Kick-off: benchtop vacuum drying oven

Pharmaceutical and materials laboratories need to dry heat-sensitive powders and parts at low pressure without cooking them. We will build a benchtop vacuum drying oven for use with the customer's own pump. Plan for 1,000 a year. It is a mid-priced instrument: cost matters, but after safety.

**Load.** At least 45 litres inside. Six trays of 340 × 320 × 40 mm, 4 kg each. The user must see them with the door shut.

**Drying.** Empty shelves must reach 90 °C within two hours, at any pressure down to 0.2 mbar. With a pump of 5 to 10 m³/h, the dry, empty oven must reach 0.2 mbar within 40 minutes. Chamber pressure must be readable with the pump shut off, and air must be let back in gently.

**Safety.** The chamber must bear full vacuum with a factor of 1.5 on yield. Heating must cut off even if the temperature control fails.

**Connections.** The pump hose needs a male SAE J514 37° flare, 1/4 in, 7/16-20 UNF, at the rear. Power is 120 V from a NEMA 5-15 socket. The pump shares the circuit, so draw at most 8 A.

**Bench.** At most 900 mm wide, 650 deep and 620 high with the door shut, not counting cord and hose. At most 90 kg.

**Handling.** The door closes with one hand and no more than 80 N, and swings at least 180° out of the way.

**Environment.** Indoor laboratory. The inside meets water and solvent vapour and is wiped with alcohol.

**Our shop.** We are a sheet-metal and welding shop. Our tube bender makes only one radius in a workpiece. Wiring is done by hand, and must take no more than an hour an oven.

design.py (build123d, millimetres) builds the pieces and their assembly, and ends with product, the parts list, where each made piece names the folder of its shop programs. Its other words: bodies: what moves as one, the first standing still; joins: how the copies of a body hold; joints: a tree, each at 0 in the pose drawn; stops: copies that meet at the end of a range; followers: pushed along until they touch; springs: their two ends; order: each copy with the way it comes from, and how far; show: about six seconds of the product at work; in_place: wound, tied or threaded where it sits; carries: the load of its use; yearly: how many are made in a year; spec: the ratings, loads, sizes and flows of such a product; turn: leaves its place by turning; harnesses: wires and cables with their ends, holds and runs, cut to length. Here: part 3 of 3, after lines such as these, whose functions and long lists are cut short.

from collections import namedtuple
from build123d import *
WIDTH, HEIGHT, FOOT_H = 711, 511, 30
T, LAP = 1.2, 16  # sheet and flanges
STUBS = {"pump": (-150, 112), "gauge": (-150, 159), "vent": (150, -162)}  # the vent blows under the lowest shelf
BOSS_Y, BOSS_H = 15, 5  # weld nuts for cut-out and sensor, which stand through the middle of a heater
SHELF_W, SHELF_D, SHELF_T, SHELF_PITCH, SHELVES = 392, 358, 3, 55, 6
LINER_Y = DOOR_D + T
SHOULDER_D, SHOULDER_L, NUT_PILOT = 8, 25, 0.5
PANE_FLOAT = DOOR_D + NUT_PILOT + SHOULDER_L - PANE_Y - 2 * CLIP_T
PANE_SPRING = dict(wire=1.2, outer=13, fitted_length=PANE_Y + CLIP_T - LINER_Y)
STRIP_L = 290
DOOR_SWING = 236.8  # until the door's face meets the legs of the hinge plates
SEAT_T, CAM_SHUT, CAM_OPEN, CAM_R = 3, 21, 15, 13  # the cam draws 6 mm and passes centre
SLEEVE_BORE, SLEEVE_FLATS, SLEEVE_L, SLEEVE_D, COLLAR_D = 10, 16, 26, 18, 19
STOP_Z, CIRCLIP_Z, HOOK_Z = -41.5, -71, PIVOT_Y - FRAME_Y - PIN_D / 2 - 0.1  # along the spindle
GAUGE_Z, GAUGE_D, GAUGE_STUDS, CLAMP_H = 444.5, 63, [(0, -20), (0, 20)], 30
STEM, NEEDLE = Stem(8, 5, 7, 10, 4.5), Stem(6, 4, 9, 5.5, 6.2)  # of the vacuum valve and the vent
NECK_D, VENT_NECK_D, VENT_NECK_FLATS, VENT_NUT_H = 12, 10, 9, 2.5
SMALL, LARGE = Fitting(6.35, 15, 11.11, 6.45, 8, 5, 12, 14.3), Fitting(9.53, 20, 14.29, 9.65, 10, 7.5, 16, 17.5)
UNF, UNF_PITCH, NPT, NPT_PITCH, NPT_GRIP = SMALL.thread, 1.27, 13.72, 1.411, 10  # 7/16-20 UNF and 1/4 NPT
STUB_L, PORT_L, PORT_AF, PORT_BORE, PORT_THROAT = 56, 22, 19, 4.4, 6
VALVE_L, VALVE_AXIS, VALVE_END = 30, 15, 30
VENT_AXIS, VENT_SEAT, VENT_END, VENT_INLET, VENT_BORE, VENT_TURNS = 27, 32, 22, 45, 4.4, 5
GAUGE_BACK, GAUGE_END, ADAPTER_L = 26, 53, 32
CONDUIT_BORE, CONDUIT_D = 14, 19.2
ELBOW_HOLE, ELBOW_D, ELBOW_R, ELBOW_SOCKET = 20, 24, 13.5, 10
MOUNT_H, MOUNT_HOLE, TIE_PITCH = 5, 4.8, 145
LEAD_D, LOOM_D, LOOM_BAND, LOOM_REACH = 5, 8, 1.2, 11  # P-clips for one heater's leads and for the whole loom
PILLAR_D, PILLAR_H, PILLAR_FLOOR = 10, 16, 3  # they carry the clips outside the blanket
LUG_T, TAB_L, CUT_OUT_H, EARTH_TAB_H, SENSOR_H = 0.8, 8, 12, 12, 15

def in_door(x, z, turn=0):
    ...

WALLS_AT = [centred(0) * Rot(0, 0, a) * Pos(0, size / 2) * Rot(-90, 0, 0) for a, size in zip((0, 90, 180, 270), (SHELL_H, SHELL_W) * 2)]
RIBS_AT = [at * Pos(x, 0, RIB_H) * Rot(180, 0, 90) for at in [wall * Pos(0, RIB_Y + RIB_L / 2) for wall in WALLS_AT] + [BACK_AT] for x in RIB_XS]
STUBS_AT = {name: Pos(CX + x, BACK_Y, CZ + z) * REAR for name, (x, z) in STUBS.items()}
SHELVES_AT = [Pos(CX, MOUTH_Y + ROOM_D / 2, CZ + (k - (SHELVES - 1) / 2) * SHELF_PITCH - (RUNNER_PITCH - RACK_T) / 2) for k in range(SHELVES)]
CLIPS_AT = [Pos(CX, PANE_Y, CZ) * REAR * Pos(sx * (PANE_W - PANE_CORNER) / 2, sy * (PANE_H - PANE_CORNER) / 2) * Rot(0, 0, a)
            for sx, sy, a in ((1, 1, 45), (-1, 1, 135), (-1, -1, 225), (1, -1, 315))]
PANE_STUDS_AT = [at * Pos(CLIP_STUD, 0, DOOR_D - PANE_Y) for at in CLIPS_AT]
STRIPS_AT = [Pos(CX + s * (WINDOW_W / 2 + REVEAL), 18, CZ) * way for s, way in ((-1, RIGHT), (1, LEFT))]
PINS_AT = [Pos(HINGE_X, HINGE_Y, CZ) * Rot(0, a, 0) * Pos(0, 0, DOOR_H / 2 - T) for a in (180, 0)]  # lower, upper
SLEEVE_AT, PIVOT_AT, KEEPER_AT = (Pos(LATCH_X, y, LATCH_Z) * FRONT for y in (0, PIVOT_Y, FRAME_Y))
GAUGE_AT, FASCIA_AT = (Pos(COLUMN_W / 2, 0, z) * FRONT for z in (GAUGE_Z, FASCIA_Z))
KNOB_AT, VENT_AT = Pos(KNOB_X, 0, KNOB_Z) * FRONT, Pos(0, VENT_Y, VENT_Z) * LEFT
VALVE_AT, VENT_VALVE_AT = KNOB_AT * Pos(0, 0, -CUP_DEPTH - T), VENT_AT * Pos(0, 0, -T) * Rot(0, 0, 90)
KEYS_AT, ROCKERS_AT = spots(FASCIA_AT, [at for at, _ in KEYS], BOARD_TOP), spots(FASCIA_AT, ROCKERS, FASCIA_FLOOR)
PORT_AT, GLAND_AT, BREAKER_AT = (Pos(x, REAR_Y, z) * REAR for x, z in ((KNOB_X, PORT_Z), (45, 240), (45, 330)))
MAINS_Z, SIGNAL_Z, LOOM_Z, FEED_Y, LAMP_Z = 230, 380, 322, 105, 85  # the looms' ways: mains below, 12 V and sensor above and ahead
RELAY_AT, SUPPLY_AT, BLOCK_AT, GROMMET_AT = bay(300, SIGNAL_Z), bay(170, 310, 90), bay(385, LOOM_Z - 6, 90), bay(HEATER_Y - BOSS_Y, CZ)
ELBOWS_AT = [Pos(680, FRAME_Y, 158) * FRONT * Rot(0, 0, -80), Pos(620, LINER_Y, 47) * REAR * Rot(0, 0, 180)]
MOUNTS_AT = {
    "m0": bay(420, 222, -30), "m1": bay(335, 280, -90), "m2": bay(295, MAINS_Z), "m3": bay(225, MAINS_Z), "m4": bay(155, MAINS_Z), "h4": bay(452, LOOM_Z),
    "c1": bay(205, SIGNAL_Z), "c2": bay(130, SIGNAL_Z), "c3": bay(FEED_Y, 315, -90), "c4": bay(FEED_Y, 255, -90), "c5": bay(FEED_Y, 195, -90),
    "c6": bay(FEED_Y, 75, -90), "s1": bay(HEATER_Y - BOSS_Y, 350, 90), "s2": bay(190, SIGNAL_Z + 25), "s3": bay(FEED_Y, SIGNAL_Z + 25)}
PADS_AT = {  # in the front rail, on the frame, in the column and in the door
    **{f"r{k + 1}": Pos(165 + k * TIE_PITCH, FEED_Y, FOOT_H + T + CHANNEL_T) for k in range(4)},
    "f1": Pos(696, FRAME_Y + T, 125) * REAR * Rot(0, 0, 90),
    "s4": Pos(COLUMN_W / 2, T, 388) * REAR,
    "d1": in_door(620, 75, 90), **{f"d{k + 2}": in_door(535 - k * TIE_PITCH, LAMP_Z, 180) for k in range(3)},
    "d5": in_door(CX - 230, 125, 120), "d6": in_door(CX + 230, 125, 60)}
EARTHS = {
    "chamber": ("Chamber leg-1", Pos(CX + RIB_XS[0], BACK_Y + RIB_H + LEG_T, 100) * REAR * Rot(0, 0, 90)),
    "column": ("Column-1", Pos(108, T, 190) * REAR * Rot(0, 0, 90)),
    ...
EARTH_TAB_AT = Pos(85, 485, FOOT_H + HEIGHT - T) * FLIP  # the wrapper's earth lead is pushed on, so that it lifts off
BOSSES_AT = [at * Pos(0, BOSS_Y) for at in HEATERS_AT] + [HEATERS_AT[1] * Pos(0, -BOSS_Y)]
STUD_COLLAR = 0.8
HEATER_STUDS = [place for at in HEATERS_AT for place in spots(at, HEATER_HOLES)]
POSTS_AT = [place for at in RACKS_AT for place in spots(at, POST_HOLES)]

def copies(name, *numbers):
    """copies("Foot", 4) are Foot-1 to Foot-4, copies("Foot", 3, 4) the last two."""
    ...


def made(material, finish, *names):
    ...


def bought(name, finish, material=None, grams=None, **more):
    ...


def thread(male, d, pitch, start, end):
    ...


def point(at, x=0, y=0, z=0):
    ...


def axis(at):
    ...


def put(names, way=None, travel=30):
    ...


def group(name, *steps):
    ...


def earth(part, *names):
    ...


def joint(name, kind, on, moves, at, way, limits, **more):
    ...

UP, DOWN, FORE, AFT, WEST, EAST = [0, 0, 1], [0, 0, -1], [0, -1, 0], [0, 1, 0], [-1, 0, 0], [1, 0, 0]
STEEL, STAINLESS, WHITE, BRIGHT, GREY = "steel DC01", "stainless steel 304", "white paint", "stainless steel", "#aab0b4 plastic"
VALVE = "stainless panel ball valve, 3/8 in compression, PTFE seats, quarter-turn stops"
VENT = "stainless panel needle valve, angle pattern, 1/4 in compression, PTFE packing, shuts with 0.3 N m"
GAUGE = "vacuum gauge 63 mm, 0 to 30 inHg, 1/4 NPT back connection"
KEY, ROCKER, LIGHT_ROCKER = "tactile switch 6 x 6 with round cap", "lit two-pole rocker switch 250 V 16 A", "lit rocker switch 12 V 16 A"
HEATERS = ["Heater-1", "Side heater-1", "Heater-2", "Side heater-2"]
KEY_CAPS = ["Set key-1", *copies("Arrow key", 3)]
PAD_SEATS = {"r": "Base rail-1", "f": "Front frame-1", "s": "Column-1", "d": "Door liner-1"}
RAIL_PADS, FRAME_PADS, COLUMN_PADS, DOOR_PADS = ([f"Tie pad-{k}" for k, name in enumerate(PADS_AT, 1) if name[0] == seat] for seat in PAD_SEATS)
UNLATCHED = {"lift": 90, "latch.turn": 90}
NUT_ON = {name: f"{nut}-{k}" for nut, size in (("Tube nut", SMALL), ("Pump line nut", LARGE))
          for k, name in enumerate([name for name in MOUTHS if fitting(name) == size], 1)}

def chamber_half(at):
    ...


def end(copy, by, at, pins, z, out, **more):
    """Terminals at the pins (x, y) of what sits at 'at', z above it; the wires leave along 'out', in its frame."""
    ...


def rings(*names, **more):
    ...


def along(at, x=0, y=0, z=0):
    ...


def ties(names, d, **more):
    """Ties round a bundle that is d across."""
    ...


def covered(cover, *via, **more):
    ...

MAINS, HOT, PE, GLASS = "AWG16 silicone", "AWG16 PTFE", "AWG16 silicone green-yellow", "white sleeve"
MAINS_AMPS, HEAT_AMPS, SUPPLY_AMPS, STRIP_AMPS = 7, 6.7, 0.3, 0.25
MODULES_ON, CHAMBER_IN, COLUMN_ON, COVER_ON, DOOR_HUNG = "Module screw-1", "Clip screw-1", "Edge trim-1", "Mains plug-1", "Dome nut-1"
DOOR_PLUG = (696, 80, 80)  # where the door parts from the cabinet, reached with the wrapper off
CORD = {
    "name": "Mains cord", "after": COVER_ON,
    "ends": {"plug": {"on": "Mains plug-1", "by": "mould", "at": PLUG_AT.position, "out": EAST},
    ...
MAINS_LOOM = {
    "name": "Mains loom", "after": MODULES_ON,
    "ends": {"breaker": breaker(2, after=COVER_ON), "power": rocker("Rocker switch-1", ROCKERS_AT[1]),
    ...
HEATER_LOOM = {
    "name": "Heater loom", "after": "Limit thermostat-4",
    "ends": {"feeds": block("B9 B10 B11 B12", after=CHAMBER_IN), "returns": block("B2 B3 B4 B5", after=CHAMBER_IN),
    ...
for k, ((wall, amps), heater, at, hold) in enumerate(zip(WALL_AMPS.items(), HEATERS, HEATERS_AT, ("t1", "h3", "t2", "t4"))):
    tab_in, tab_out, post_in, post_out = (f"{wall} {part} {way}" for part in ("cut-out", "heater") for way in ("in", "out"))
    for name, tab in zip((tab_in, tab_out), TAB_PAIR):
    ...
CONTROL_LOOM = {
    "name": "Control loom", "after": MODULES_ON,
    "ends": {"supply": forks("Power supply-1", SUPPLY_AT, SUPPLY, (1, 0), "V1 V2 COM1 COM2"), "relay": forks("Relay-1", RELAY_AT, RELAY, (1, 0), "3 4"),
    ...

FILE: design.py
SENSOR_LEAD = {
    "name": "Sensor lead", "after": "Sensor-1",
    "ends": {"probe": {"on": "Sensor-1", "by": "lead", "at": point(BOSSES_AT[4], z=BOSS_H + SENSOR_H), "out": WEST},
             "J3": {"board": "Controller board-1", "ref": "J3", "keyed": "black housing, tied beside its socket"}},
    "holds": ties("s1 s2 s3 s4", 3),
    "runs": [["probe", 130, GROMMET_AT.position, "s1", 76, "s2", 85, "s3", 135, "s4", 90, "J3"]],
    "cables": [{"kind": "2x0.14 twisted PTFE cable", "d": 3, "from": "probe", "to": "J3",
                "cores": [["RTD_P", "1", "1", "red", 0.004], ["RTD_N", "2", "2", "white", 0.004]]}]}

# Laid on the liner before the door is closed; once the door hangs, the plug is threaded through the frame's elbow.
LOOP = [(755, 46, 78), (759, 46, 64), (755, 46, 50), (745, 46, 39), (730, 46, 35)]
DOOR_LEAD = {
    "name": "Door lead", "after": "Conduit elbow-2",
    "ends": {"plug": {"by": "Micro-Fit 3", "at": DOOR_PLUG, "out": UP, "row": AFT, "mates": "Control loom.door", "after": DOOR_HUNG},
             "splice": {"by": "splice", "body": "door", **along(in_door(575, LAMP_Z + 5, 180), z=7)}, **rings("door"),
             **{f"strip {k}": end(f"LED strip-{k}", "solder", at, [(x, 10 - STRIP_L / 2) for x in (-1.5, 1.5)], 0, DOWN) for k, at in enumerate(STRIPS_AT, 1)}},
    "holds": {**{f"e{k}": {"by": f"Conduit elbow-{k}", "after": step, **along(ELBOWS_AT[k - 1], ELBOW_R + ELBOW_SOCKET / 2, 0, ELBOW_R)}
                 for k, step in ((1, DOOR_HUNG), (2, "Conduit elbow-2"))},
              **ties("f1", 4, after=DOOR_HUNG), **ties("d1 d2 d3 d4 d5 d6", 4)},
    "runs": [["plug", 39, "f1", 75, "e1"], covered(f"conduit {CONDUIT_BORE}", "e1", 252, *LOOP, "e2"), ["d1", 55, "door"],
             ["e2", 52, "d1", 58, "splice", 41, "d2", TIE_PITCH, "d3", TIE_PITCH, "d4", 67, "d5"], ["splice", 92, "d6"],
             covered("sleeve", "d5", 42, "strip 1"), covered("sleeve", "d6", 42, "strip 2")],
    "wires": [["PE", "plug.3", "door.1", "AWG18 silicone green-yellow"],
              *[[net, f"{a}.{pin}", f"{b}.{pin}", f"AWG22 silicone {colour}", amps] for net, pin, colour in (("LED+", 1, "red"), ("LED-", 2, "blue"))
                for a, b, amps in (("plug", "splice", 2 * STRIP_AMPS), ("splice", "strip 1", STRIP_AMPS), ("splice", "strip 2", STRIP_AMPS))]]}

BONDS = [{"name": f"{panel.title()} earth", "after": step, "ends": {**rings(f"pe {panel}"), **far}, "runs": [[f"pe {panel}", *way, panel]],
          "wires": [["PE", f"pe {panel}.1", f"{panel}.1", PE]]} for panel, step, way, far in (
    ("column", COLUMN_ON, (110, (108, 50, 205)), rings("column")), ("cover", COVER_ON, (130, (105, 475, 405)), rings("cover")),
    ("wrapper", COVER_ON, (150, (105, 465, 450)), {"wrapper": end("Earth tab-1", "spade 6.3", EARTH_TAB_AT, [(0, 0)], EARTH_TAB_H, UP)}))]
HARNESSES = [CORD, MAINS_LOOM, HEATER_LOOM, CONTROL_LOOM, SENSOR_LEAD, DOOR_LEAD, *BONDS]

product = {
    "name": "Benchtop vacuum drying oven, 53 L",
    "yearly": 1000,
    "pieces": {
        **made(STEEL, WHITE, "Base", "Front frame", "Partition", "Wrapper", "Rear cover", "Door shell", "Door liner", "Window reveal"),
        **made(STEEL, "#5e2590 paint", "Column", "Valve bracket"),
        **made(STEEL, "zinc steel", "Gauge clamp", "Pane clip"),
        **made("mild steel S235", WHITE, "Base rail", "Hinge pad"),
        **made("mild steel S235", "chrome", "Hinge plate", "Keeper"),
        **made(STAINLESS, BRIGHT, "Chamber half", "Chamber back", "Chamber flange", "Stiffener", "Back stiffener", "Chamber leg",
               "Port stub", "Pump stub", "Vacuum tube", "Port tube", "Gauge tube", "Vent tube", "Pump port"),
        # Under vacuum the load gets its heat from the side walls through racks and shelves
        **made("aluminium 6063-T6", "aluminium", "Shelf rack"),
        **made("aluminium 5052-H32", "aluminium", "Shelf"),
        **made("stainless spring steel 301", BRIGHT, "Pane spring", "Latch spring"),
        **made("stainless steel 303", BRIGHT, "Upper hinge pin", "Lower hinge pin"),
        **made("stainless steel 303", "blackened steel", "Latch spindle"),
        **made("brass C360", "nickel", "Latch sleeve"),
        **made("PA6-GF30", "black plastic", "Handle", "Vent knob"),
        **made("ABS V0", GREY, "Fascia"),
        **made("ABS", GREY, "Knob bezel"),
        **made("PA6-GF30", GREY, "Valve knob"),
        **made("PET", "#dcdcd8 plastic", "Overlay"),
        **made("PC", "clear", "Guard pane"),
        **made("silicone", "#b4c4d4 rubber", "Gasket"),
        **made("rubber EPDM", "black rubber", "Foot"),
        **made("G10 laminate", "#b9c48e plastic", "Insulating pad"),
        **made("FR4", "green plastic", "Controller board"),
        **{name: {"bought": "ISO7380 M5x12"} for name in ("Chamber screw", "Hinge screw", "Keeper screw", "Pillar screw")},
        "Leg screw": {"bought": "ISO7380 M5x16"},
        "Foot screw": {"bought": "ISO7380 M5x25"},
        "Foot washer": bought("large washer ISO 7093 M5", "zinc steel", "mild steel S235"),
        "Base nut": {"bought": "ISO7040 M5"},
        **{name: {"bought": "TAPPING 4.2x9.5"} for name in ("Wrapper screw", "Cover screw", "Column screw", "Liner screw", "Module screw", "Clip screw")},
        "Fascia screw": {"bought": "TAPPING 2.2x6.5"},
        "Board screw": {"bought": "TAPPING 2.9x8"},
        "Set screw": {"bought": "ISO4026 M3x6"},  # with thread locker
        "Knob nut": {"bought": "ISO4032 M3"},
        **{name: bought("serrated flange nut DIN 6923 M6", "zinc steel", "bolt steel 23MnB4", threads=[thread(False, 6, 1, 0, 6)])
           for name in ("Stud nut", "Earth nut")},
        **{name: bought("weld stud ISO 13918 PT M6x12", BRIGHT, STAINLESS, threads=[thread(True, 6, 1, STUD_COLLAR, 12)]) for name in ("Weld stud", "Earth stud")},
        "Rack post": bought("weld stud ISO 13918 PT M5x8", BRIGHT, STAINLESS, threads=[thread(True, 5, 0.8, STUD_COLLAR, 8)]),
        "Rack nut": bought("flanged dome nut M5", BRIGHT, "stainless steel 316", threads=[thread(False, 5, 0.8, 0, 6)]),
        "Wall nut": bought("stainless weld nut DIN 929 M6", BRIGHT, STAINLESS, threads=[thread(False, 6, 1, 0, BOSS_H)]),
        "Dome nut": bought("DIN1587 M8", BRIGHT, STAINLESS),
        "Pane stud": bought("shoulder screw ISO 7379 8x25, M6", BRIGHT, STAINLESS, threads=[thread(True, 6, 1, 0, -11)]),
        "Pane nut": bought("weld nut DIN 929 M6", WHITE, "mild steel S235", threads=[thread(False, 6, 1, -5, NUT_PILOT)]),
        "Thrust washer": {"bought": "NYLON M10"},
        **{name: bought(f"centre-grooved pin ISO 8742 {size}", "steel", "free-cutting steel 11SMnPb30")
           for name, size in (("Pivot pin", "5x24"), ("Hook pin", "5x22"), ("Stop pin", "4x16"))},
        "Circlip": {"bought": "DIN6799 8"},
        "Sleeve nut": bought("thin nut DIN 439 M18x1.5", "zinc steel", "mild steel S235", threads=[thread(False, SLEEVE_D, 1.5, 0, 9)]),
        "Panel nut": {"bought": "ISO4035 M12x1"},
        "Clinch nut": {"bought": "CLINCH M5"},
        "Thumb nut": {"bought": "DIN466 M4"},
        "Cord gland": {"bought": "GLAND M16"},
        "Gland nut": bought("gland locknut M16x1.5", "black plastic", "PA6", threads=[thread(False, 16, 1.5, 0, 5)]),
        "Weld nut": bought("weld nut M8, 12 high, 13 across flats", WHITE, "mild steel S235", threads=[thread(False, 8, 1.25, 0, 12)]),
        "Port nut": bought("bulkhead locknut 9/16-20", BRIGHT, STAINLESS, threads=[thread(False, LARGE.thread, UNF_PITCH, 0, 6.4)]),
        "Vent nut": bought("panel nut M10x0.75, 13 across flats", BRIGHT, STAINLESS, threads=[thread(False, VENT_NECK_D, 0.75, 0, VENT_NUT_H)]),
        # The cap's screen is not drawn
        **{name: bought(words, BRIGHT, "stainless steel 316", threads=[thread(False, size.thread, UNF_PITCH, -size.depth, 0)]) for name, words, size in (
            ("Tube nut", "compression nut with ferrules, 1/4 in", SMALL), ("Pump line nut", "compression nut with ferrules, 3/8 in", LARGE),
            ("Vent filter", "inlet cap 7/16-20 with a mesh screen", SMALL))},
        "Gauge adapter": bought("female connector, 1/4 NPT to 1/4 in compression", BRIGHT, "stainless steel 316", threads=[
            thread(False, NPT, NPT_PITCH, 0, NPT_GRIP + 4), thread(True, UNF, UNF_PITCH, 21, ADAPTER_L)]),  # with PTFE tape
        "Insulation jacket": bought("glass wool blanket 50 mm, foil-faced, 350 x 1700 off the roll", "#e6dcb4 felt", "glass wool", 1400),
        "Back insulation": bought("glass wool blanket 50 mm, foil-faced, 457 x 527 off the roll", "#e6dcb4 felt", "glass wool", 550),
        "Glass pane": bought("tempered glass 463 x 393 x 12.7, ground edges", "clear", "glass", 5740),
        "Clip pad": bought("silicone U channel for 12.7 mm glass, bedded in adhesive", "grey rubber", "silicone"),
        "Jacket tie": bought("stainless tie band 8 x 0.5", BRIGHT, STAINLESS, flexible=True),
        "Valve": bought(VALVE, BRIGHT, "stainless steel 316", threads=[
            thread(True, NECK_D, 1, 0, 10), *[thread(True, LARGE.thread, UNF_PITCH, (0, s * 17, -VALVE_AXIS), (0, s * VALVE_END, -VALVE_AXIS)) for s in (-1, 1)]]),
        "Valve stem": bought(VALVE, BRIGHT, "stainless steel 316"),
        "Vent valve": bought(VENT, BRIGHT, "stainless steel 316", threads=[
            thread(True, VENT_NECK_D, 0.75, 0, 4), thread(False, NEEDLE.d, 1, -20, -8), thread(True, UNF, UNF_PITCH, 10 - VENT_INLET, -VENT_INLET),
            thread(True, UNF, UNF_PITCH, (0, 11, -VENT_AXIS), (0, VENT_END, -VENT_AXIS))]),
        "Vent needle": bought(VENT, BRIGHT, "stainless steel 316", threads=[thread(True, NEEDLE.d, 1, -26, -8)]),
        "Gauge": bought(GAUGE, "chrome", STAINLESS, 140, threads=[
            thread(True, NPT, NPT_PITCH, -39, -GAUGE_END), *[thread(True, 4, 0.7, (x, y, -27), (x, y, -42)) for x, y in GAUGE_STUDS]]),
        "Gauge dial": bought(GAUGE, WHITE, grams=8, inside="black paint"),
        "Gauge needle": bought(GAUGE, "black paint", grams=0.2),
        "Gauge lens": bought(GAUGE, "clear", "glass", 10),
        "Heater": bought("mica heating plate 120 V 80 W", "zinc steel", grams=450),
        "Side heater": bought("mica heating plate 120 V 320 W", "zinc steel", grams=450),
        "Limit thermostat": bought("bimetal thermal cut-out 150 C, 250 V 10 A, ceramic, M6 stud, stays open until the mains is switched off",
                                   "brass", grams=10, threads=[thread(True, 6, 1, 0, -4)]),
        "Sensor": bought("Pt100 screw-in surface probe, M6", BRIGHT, "stainless steel 316", 8, threads=[thread(True, 6, 1, 0, -4)]),
        "Relay": bought("solid-state relay 25 A, 3 to 32 V control", "black plastic", grams=100),
        "Power supply": bought("power supply 120 V to 12 V 15 W, short-circuit proof, two screws to each output pole", "aluminium", grams=130),
        "Terminal block": bought("barrier terminal block, 12 ways of two M4 screws, 300 V 20 A, with three link bars", "black plastic", grams=140),
        "Breaker": bought("thermal circuit breaker 10 A, resettable fuse", "black plastic", grams=25, threads=[thread(True, NECK_D, 1, 0, 10)]),
        "Lead grommet": bought("open snap-in grommet for a 22 mm hole", "black plastic", "PA6"),
        "Conduit elbow": bought("snap-in elbow for bellows conduit of 14 mm bore, 20 mm hole", "black plastic", "PA6"),
        "Edge trim": bought("nylon edge trim clip for 2.4 mm of sheet, 250 off the roll", "black plastic", "PA6"),
        "Tie mount": bought("push-in cable tie mount for a 4.8 mm hole, heat-stabilised", "black plastic", "PA6"),
        "Tie pad": bought("cable tie mount 19 x 19, heat-stabilised, acrylic adhesive", "black plastic", "PA6"),
        **{name: bought(f"stainless P-clip {d} mm, silicone-lined", BRIGHT, STAINLESS) for name, d in (("Lead clip", LEAD_D), ("Loom clip", LOOM_D))},
        "Earth tab": bought("stud-weld earth terminal, tab 6.3 x 0.8", BRIGHT, STAINLESS),
        "Clip pillar": bought("tapped weld stud M5, 10 x 16", BRIGHT, STAINLESS, threads=[thread(False, 5, 0.8, PILLAR_FLOOR, PILLAR_H)]),
        "Mains plug": bought("mains plug NEMA 5-15P on a three-core cord", "black plastic", grams=45),
        "LED strip": bought("white LED strip 12 V 3 W, self-adhesive", "white plastic", grams=12),
        "Red display": bought("red four-digit LED display 0.56 in", "#200808 plastic", grams=9, inside="#ff2020 plastic"),
        "Green display": bought("green four-digit LED display 0.4 in", "#08200c plastic", grams=5, inside="#30e040 plastic"),
        "Status LED": bought("3 mm LED on a spacer, 2 V 5 mA", "#505850 plastic", grams=0.2),
        "Key switch": bought(KEY, "black plastic", grams=0.3),
        "Set key": bought(KEY, "#d42a2a plastic", grams=0.5),
        "Arrow key": bought(KEY, "#4a3486 plastic", grams=0.4),
        "Rocker switch": bought(ROCKER, "black plastic", "PA6", 12),
        "Rocker": bought(ROCKER, "#0f9458 plastic", "PC", 2),
        "Light switch": bought(LIGHT_ROCKER, "black plastic", "PA6", 12),
        "Light rocker": bought(LIGHT_ROCKER, "#0f9458 plastic", "PC", 2),
    },
    "bodies": {
        "frame": ["Base-1"],
        "door": ["Door shell-1", "Door liner-1", "Window reveal-1", "Guard pane-1", *copies("Liner screw", 6), *copies("LED strip", 2),
                 *copies("Pane stud", 4), *copies("Pane spring", 4), *copies("Pane nut", 4), *copies("Weld nut", 2), *copies("Thrust washer", 2),
                 "Lower hinge pin-1", "Upper hinge pin-1", "Dome nut-1", "Latch sleeve-1", "Sleeve nut-1", "Latch spring-1",
                 *earth("stud", "door"), *earth("nut", "door"), "Conduit elbow-2", *DOOR_PADS],
        "pane": ["Glass pane-1", *copies("Pane clip", 4), *copies("Clip pad", 4)],
        "spindle": ["Latch spindle-1", "Pivot pin-1", "Stop pin-1", "Hook pin-1", "Circlip-1"],
        "handle": ["Handle-1"],
        "valve knob": ["Valve stem-1", "Valve knob-1", "Set screw-1", "Knob nut-1"],
        "vent knob": ["Vent needle-1", "Vent knob-1", "Set screw-2", "Knob nut-2"],
        "needle": ["Gauge needle-1"],
        **{name.lower(): [name] for name in copies("Shelf", SHELVES) + ["Light rocker-1", "Rocker-1"] + KEY_CAPS},
    },
    "joins": [
        # Spot, stitch, projection and stud welds of cabinet, column and door
        *[["Base-1", name, "weld"] for name in ("Base rail-1", "Base rail-2", "Front frame-1")],
        *[["Partition-1", name, "weld"] for name in ("Base rail-1", "Base rail-2", "Front frame-1")],
        *[[name, f"Earth stud-{k}", "weld"] for k, (name, _) in enumerate(EARTHS.values(), 1)],
        *[["Front frame-1", name, "weld"] for name in copies("Hinge pad", 2)],
        ["Column-1", "Valve bracket-1", "weld"], ["Wrapper-1", "Earth tab-1", "weld"],
        *[["Door shell-1", name, "weld"] for name in copies("Weld nut", 2)],
        *[["Door liner-1", name, "weld"] for name in ("Window reveal-1", *copies("Pane nut", 4))],
        # Tight TIG seams of the chamber, dressed flush under the heaters and the gasket
        ["Chamber half-1", "Chamber half-2", "weld"],
        *[[a, b, "weld"] for a in copies("Chamber half", 2) for b in ("Chamber back-1", "Chamber flange-1")],
        *[["Chamber back-1", name, "weld"] for name in ("Pump stub-1", *copies("Port stub", 2))],
        # Stitch and stud welds on the chamber
        *[[chamber_half(at), f"{name}-{k}", "weld"]
          for name, places in (("Stiffener", RIBS_AT[:8]), ("Weld stud", HEATER_STUDS), ("Wall nut", BOSSES_AT), ("Rack post", POSTS_AT))
          for k, at in enumerate(places, 1)],
        *[["Chamber flange-1", name, "weld"] for name in copies("Stiffener", 8)],
        *[[f"Back stiffener-{k}", name, "weld"] for k, roof, floor, leg in ((1, 2, 5, 2), (2, 1, 6, 1))
          for name in ("Chamber back-1", f"Stiffener-{roof}", f"Stiffener-{floor}", f"Chamber leg-{leg}", f"Clip pillar-{k}")],
        *[["Gasket-1", name, "press"] for name in copies("Chamber half", 2)],  # its groove is 0.4 narrower than the wall
        *[[name, "Insulation jacket-1", "tie"] for name in copies("Jacket tie", 2)],
        ["Back insulation-1", "Insulation jacket-1", "glue"],  # foil tape round the seam
        # Clinched: the sheet flows into a groove under the nut's shoulder
        *[[name, "Front frame-1", "press"] for name in copies("Clinch nut", 2)],
        *[[name, "Chamber flange-1", "glue"] for name in copies("Insulating pad", 4)],  # silicone adhesive, until the screws clamp them

        *[[f"Clip pad-{k}", name, "glue"] for k in range(1, 5) for name in ("Glass pane-1", f"Pane clip-{k}")],  # silicone adhesive
        *[[name, "Latch spindle-1", "press"] for name in ("Pivot pin-1", "Stop pin-1", "Hook pin-1")],
        # Adhesive tape
        ["Guard pane-1", "Door shell-1", "glue"], ["Overlay-1", "Fascia-1", "glue"],
        *[[name, "Window reveal-1", "glue"] for name in copies("LED strip", 2)],
        # The nuts swage ferrules, which are not drawn, between cone and tube
        *[[NUT_ON[mouth], name, "crimp"] for name, mouths in (
            ("Vacuum tube-1", ("pump", "valve in")), ("Port tube-1", ("valve out", "port")), ("Gauge tube-1", ("gauge", "dial")),
            ("Vent tube-1", ("vent", "vent valve"))) for mouth in mouths],
        *[[name, "Controller board-1", "solder"] for name in ["Red display-1", "Green display-1", *copies("Status LED", 4), *copies("Key switch", 4)]],
        *[[name, "Fascia-1", "snap"] for name in ("Light switch-1", "Rocker switch-1")],
        *[[name, "Partition-1", "snap"] for name in ("Lead grommet-1", *copies("Tie mount", len(MOUNTS_AT)))],
        ["Conduit elbow-1", "Front frame-1", "snap"], ["Conduit elbow-2", "Door liner-1", "snap"], ["Edge trim-1", "Front frame-1", "clamp"],
        *[[f"Tie pad-{k}", PAD_SEATS[name[0]], "glue"] for k, name in enumerate(PADS_AT, 1)],
    ],
    "joints": [
        joint("door", "hinge", "frame", "door", PINS_AT[0], UP, [0, DOOR_SWING], after=UNLATCHED, holds_by=["Hook pin-1", "Keeper-1"]),
        # With the door shut the gasket holds the pane at 0, and only the vacuum moves it on
        joint("float", "slide", "door", "pane", PANE_STUDS_AT[0], AFT, [-1.6, PANE_FLOAT], after={**UNLATCHED, "door": 90}),
        joint("latch", "turn-slide", "door", "spindle", SLEEVE_AT, AFT, {"turn": [0, 90], "slide": [-0.25, CAM_SHUT - CAM_OPEN]}, after={"lift": 90}),
        joint("lift", "hinge", "spindle", "handle", PIVOT_AT, WEST, [0, 90], holds_by=["Handle-1", "Latch sleeve-1"]),
        joint("vacuum", "hinge", "frame", "valve knob", KNOB_AT, FORE, [0, 90], holds_by=["Valve-1", "Valve stem-1"]),
        joint("vent", "screw", "frame", "vent knob", VENT_AT, WEST, [0, 360 * VENT_TURNS], pitch=1, holds_by=["Vent valve-1", "Vent needle-1"]),
        joint("gauge", "hinge", "frame", "needle", GAUGE_AT, FORE, [0, 270], holds_by="load"),
        joint("light", "hinge", "frame", "light rocker-1", ROCKERS_AT[0], UP, [0, 16], holds_by=["Light switch-1", "Light rocker-1"]),
        joint("power", "hinge", "frame", "rocker-1", ROCKERS_AT[1], UP, [0, 16], holds_by=["Rocker switch-1", "Rocker-1"]),
        *[joint(f"key {k}", "slide", "frame", name.lower(), KEYS_AT[k - 1], AFT, [0, 0.3]) for k, name in enumerate(KEY_CAPS, 1)],
        *[joint(f"shelf {k}", "slide", "frame", f"shelf-{k}", at, FORE, [-1.5, SHELF_D], comes_out=True, after={**UNLATCHED, "door": 110})
          for k, at in enumerate(SHELVES_AT, 1)],
    ],
    "stops": [
        {"joint": "door", "at": 0, "between": ["Glass pane-1", "Gasket-1"]},  # a sprung stop
        {"joint": "door", "at": DOOR_SWING, "between": ["Door shell-1", "Hinge plate-1"]},
        {"joint": "float", "at": PANE_FLOAT, "between": ["Pane clip-1", "Pane stud-1"]},
        {"joint": "float", "at": -1.6, "between": ["Pane clip-1", "Door liner-1"]},
        *[{"joint": "latch.turn", "at": a, "between": ["Stop pin-1", "Latch sleeve-1"]} for a in (0, 90)],
        {"joint": "lift", "at": 90, "between": ["Handle-1", "Latch spindle-1"]},
        *[{"joint": f"shelf {k}", "at": -1.5, "between": [f"Shelf-{k}", "Chamber back-1"]} for k in range(1, SHELVES + 1)],
    ],
    "followers": [{"joint": "latch.slide", "between": ["Handle-1", "Latch sleeve-1"], "toward": 1}],
    "springs": [
        *[{"copy": f"Pane spring-{k}", "from": ["door", point(at, z=T)], "to": ["pane", point(at, z=T + PANE_SPRING["fitted_length"])]}
          for k, at in enumerate(PANE_STUDS_AT, 1)],
        {"copy": "Latch spring-1", "from": ["door", point(SLEEVE_AT, z=-LINER_Y)], "to": ["spindle", point(PIVOT_AT, z=CIRCLIP_Z)]},
    ],
    "harnesses": HARNESSES,
    "order": [
        group("chamber",
              put("Chamber half-2"), put("Chamber half-1", WEST), put("Chamber back-1", AFT), put(["Pump stub-1", *copies("Port stub", 2)], AFT),
              put(copies("Rack post", 6), EAST), put(copies("Rack post", 7, 12), WEST), put("Wall nut-5", WEST),
              *[put([f"Wall nut-{k + 1}", *copies("Weld stud", 4 * k + 1, 4 * k + 4)], axis(at)) for k, at in enumerate(WALLS_AT)],
              *[put(copies("Stiffener", 2 * k + 1, 2 * k + 2), axis(at), 50) for k, at in enumerate(WALLS_AT)],
              put("Chamber flange-1", FORE),  # it stops on the ribs' ends
              put(copies("Back stiffener", 2), AFT, 70), put(copies("Chamber leg", 2), AFT), put(earth("stud", "chamber") + copies("Clip pillar", 2), AFT),
              put(copies("Insulating pad", 4), FORE),
              *[put(names, axis(at), 50) for k, at in enumerate(WALLS_AT)
                for names in (HEATERS[k], [f"Limit thermostat-{k + 1}", *copies("Stud nut", 4 * k + 1, 4 * k + 4)])],
              put(earth("nut", "chamber"), AFT), put([NUT_ON[name] for name in STUBS], AFT),
              {"put": ["Insulation jacket-1"], "in_place": "wound"}, {"put": copies("Jacket tie", 2), "in_place": "tied"},
              put("Back insulation-1", AFT, 80), put(["Lead clip-1", "Loom clip-1"], AFT), put(copies("Pillar screw", 2), AFT)),
        group("controller",
              put("Controller board-1"), put(["Red display-1", "Green display-1", *copies("Status LED", 4)], FORE),
              put(copies("Key switch", 4) + KEY_CAPS, FORE), put("Fascia-1", FORE), put(copies("Board screw", 4), AFT), put("Overlay-1", FORE),
              put(["Light switch-1", "Light rocker-1", "Rocker switch-1", "Rocker-1"], FORE, 40)),
        *[group(name.lower(), put(f"{name}-1"), put(f"Knob nut-{k}", way)) for k, name, way in ((1, "Valve knob", AFT), (2, "Vent knob", EAST))],
        group("vent valve", put(["Vent valve-1", "Vent needle-1"]), put("Vent filter-1", EAST)),
        group("column",
              put("Column-1"), put("Valve bracket-1", AFT, 30), put(earth("stud", "column"), AFT), put(COLUMN_PADS, AFT), put("Knob bezel-1", FORE),
              {"put": ["@vent valve"], "path": [[30, 0, 0], [0, 70, 0]]}, put("Vent nut-1", WEST), put("@vent knob", WEST), put("Set screw-2", DOWN),
              put(["Gauge-1", "Gauge dial-1", "Gauge needle-1", "Gauge lens-1"], FORE, 60), put("Gauge clamp-1", AFT, 70), put(copies("Thumb nut", 2), AFT, 40),
              put("Gauge adapter-1", AFT), put([NUT_ON["dial"], NUT_ON["vent valve"]], AFT, 40),
              put("@controller", FORE, 40), put(copies("Fascia screw", 4), AFT, 70)),
        group("vacuum line",
              put(["Valve-1", "Valve stem-1"]), put(NUT_ON["valve in"], UP), put(NUT_ON["valve out"], DOWN), put("Vacuum tube-1", UP), put("Port tube-1", DOWN)),
        group("cover",
              put("Rear cover-1"), put(earth("stud", "cover"), FORE), put(["Pump port-1", "Cord gland-1"], AFT), put(["Port nut-1", "Gland nut-1", "Breaker-1"], FORE, 40),
              put("Panel nut-2", AFT), put(NUT_ON["port"], FORE)),
        group("liner",
              put("Door liner-1"), put(earth("stud", "door") + copies("Pane nut", 4), FORE), put("Window reveal-1", FORE), put(DOOR_PADS, FORE),
              put("LED strip-1", EAST), put("LED strip-2", WEST), put("Conduit elbow-2", AFT), put(earth("nut", "door"), FORE)),
        group("glass",
              put("Glass pane-1"),
              *[put(f"{name}-{k}", list(at.x_axis.direction)) for name in ("Clip pad", "Pane clip") for k, at in enumerate(CLIPS_AT, 1)]),
        group("door",
              put("Door shell-1"), *[{"put": [f"Weld nut-{k}"], "path": [[-30, 0, z], [0, 30, 0]]} for k, z in ((1, 10), (2, -10))],
              put("Guard pane-1", AFT, 40), put("Latch sleeve-1", FORE), put("Sleeve nut-1", AFT, 40), put("Latch spindle-1", FORE, 90),
              {"put": ["Stop pin-1"], "path": [[0, 0, 20], [0, 30, 0]]}, put("Handle-1", FORE, 40), put("Pivot pin-1", WEST),
              put("@liner", AFT, 80), put(copies("Liner screw", 6), AFT), put(copies("Pane spring", 4) + ["Latch spring-1"], AFT, 50),
              put("Circlip-1", WEST), put("Hook pin-1", UP), put("@glass", AFT, 50), put(copies("Pane stud", 4), AFT, 60),
              {**put("Keeper-1", AFT), "turn": {"at": KEEPER_AT.position, "axis": AFT, "angle": 90}}),  # the hook lines the keeper up
        put("Base-1"), put(copies("Base rail", 2), UP),
        group("frame", put("Front frame-1"), put(copies("Clinch nut", 2) + copies("Hinge pad", 2), AFT)),
        put("@frame", UP), put("Partition-1", AFT, 450), put(earth("stud", *[name for name in EARTHS if name.startswith("pe")]), WEST),
        put(copies("Hinge plate", 2), FORE), put(copies("Hinge screw", 4), FORE), put("Conduit elbow-1", FORE),
        put(copies("Foot", 4), DOWN), put(copies("Foot washer", 4), DOWN), put(copies("Foot screw", 4), DOWN, 45), put(copies("Base nut", 4), UP),
        put(["Lead grommet-1", *copies("Tie mount", len(MOUNTS_AT))], WEST), put(RAIL_PADS, UP), put(FRAME_PADS, AFT),
        put(["Relay-1", "Power supply-1", "Terminal block-1"], WEST), put(copies("Module screw", 6), WEST, 40),
        put(earth("nut", "pe door", "pe supply"), WEST),
        put(copies("Insulating pad", 5, 6), UP),
        {"put": ["@chamber"], "path": [[0, 9.7, 1], [0, 0, 14.5], [0, 500, 0]]},
        put(copies("Chamber screw", 4), FORE), put(copies("Leg screw", 2), DOWN), {"put": copies("Base nut", 5, 6), "path": [[0, 0, 26], [0, 60, 0]]},
        put("Loom clip-2", AFT), put("Clip screw-1", AFT), put(earth("nut", "pe chamber"), WEST),
        put("@column", FORE, 40), put(copies("Column screw", 4), AFT), put("Edge trim-1", WEST),
        put(earth("nut", "column"), AFT), put(earth("nut", "pe column"), WEST), put("Sensor-1", WEST, 100),  # through the partition's grommet
        put("@vacuum line", AFT, 520), put("Panel nut-1", FORE), put("@valve knob", FORE), put("Set screw-1", DOWN, 45),
        put(["Gauge tube-1", "Vent tube-1"], AFT, 480),
        put("@cover", AFT, 60), put(copies("Cover screw", 7, 9), DOWN), put("Mains plug-1", AFT),  # tube nuts and wires are done up while the wrapper is off
        put(earth("nut", "pe cord", "pe cover", "pe wrapper"), WEST), put(earth("nut", "cover"), FORE),
        *[{"put": [f"Shelf rack-{k}"], "path": [[x, 0, 0], [0, -420, 0]]} for k, x in ((1, 20), (2, -20))],
        put(copies("Rack nut", 6), EAST), put(copies("Rack nut", 7, 12), WEST), put("Gasket-1", FORE), put(copies("Shelf", SHELVES), FORE, 420),
        put("Thrust washer-1", UP), put("@door", FORE, 80), put("Thrust washer-2", FORE),
        put("Upper hinge pin-1", UP), put("Lower hinge pin-1", DOWN), put("Dome nut-1", DOWN),
        # The keeper's screws are tightened with the door open
        *[{"put": [f"Keeper screw-{k}"], "path": [[0, -14, 0], [0, 0, z]]} for k, z in ((1, -240), (2, 250))],
        # The wrapper closes the tested oven; its earth lead is pushed on from behind before it is lowered home
        group("wrapper", put("Wrapper-1"), put("Earth tab-1", DOWN)),
        put("@wrapper", UP, 520), put(copies("Wrapper screw", 4), WEST), put(copies("Wrapper screw", 5, 8), EAST),
        put(copies("Cover screw", 3), WEST), put(copies("Cover screw", 4, 6), EAST),
    ],
    "show": [
        {"move": {"vacuum": 90, "vent": 360}, "seconds": 0.6},
        {"move": {"lift": 90}, "seconds": 0.4}, {"move": {"latch.turn": 90}, "seconds": 0.3}, {"move": {"door": 110, "float": PANE_FLOAT}, "seconds": 1},
        {"move": {"shelf 4": 150}, "seconds": 0.5}, {"move": {"shelf 4": 0}, "seconds": 0.5},
        {"move": {"door": 0, "float": 0}, "seconds": 1}, {"move": {"latch.turn": 0}, "seconds": 0.3}, {"move": {"lift": 0}, "seconds": 0.4},
        {"move": {"vacuum": 0, "vent": 0}, "seconds": 0.5}, {"move": {"gauge": 265}, "seconds": 0.8}, {"light": True, "seconds": 0.7},
    ],
    "carries": [{"on": [name], "newtons": 50} for name in copies("Shelf", SHELVES)],
    "spec": {
        "size": [WIDTH, None, 552], "volts": 120, "watts": 800, "range_c": [30, 100], "mbar": 0.13,
        "vacuum": ["Chamber half-1", "Chamber half-2", "Chamber back-1", "Glass pane-1"],
        "hot": {name: 200 for name in HEATERS},  # as a cut-out opens; the controller keeps the side walls under 125 C
        "mates": [["Pump port-1", "7/16-20 UNF", point(PORT_AT, z=PORT_L), AFT]],
        "loads": [{"in": "Chamber half-1", "bar": -1}, {"joint": "lift", "newtons": 70}, {"joint": "vacuum", "newton_metres": 2},
                  {"joint": "vent", "newton_metres": 0.5}],
        "work": [{"drive": "lift", "by": "hand", "out": "latch.slide", "travel": CAM_SHUT - CAM_OPEN, "newtons": 60}],
        "flows": [
            {"of": "air", "bar": -1, "in": point(STUBS_AT["pump"]), "out": point(PORT_AT, z=PORT_L - 2), "open": {"vacuum": 0}, "shut": {"vacuum": 90}, "bore": 4},
            {"of": "air", "bar": -1, "in": point(VENT_VALVE_AT, z=2 - VENT_INLET), "out": point(STUBS_AT["vent"]),
             "open": {"vent": 360 * VENT_TURNS}, "shut": {"vent": 0}, "bore": 4},
        ],
    },
}
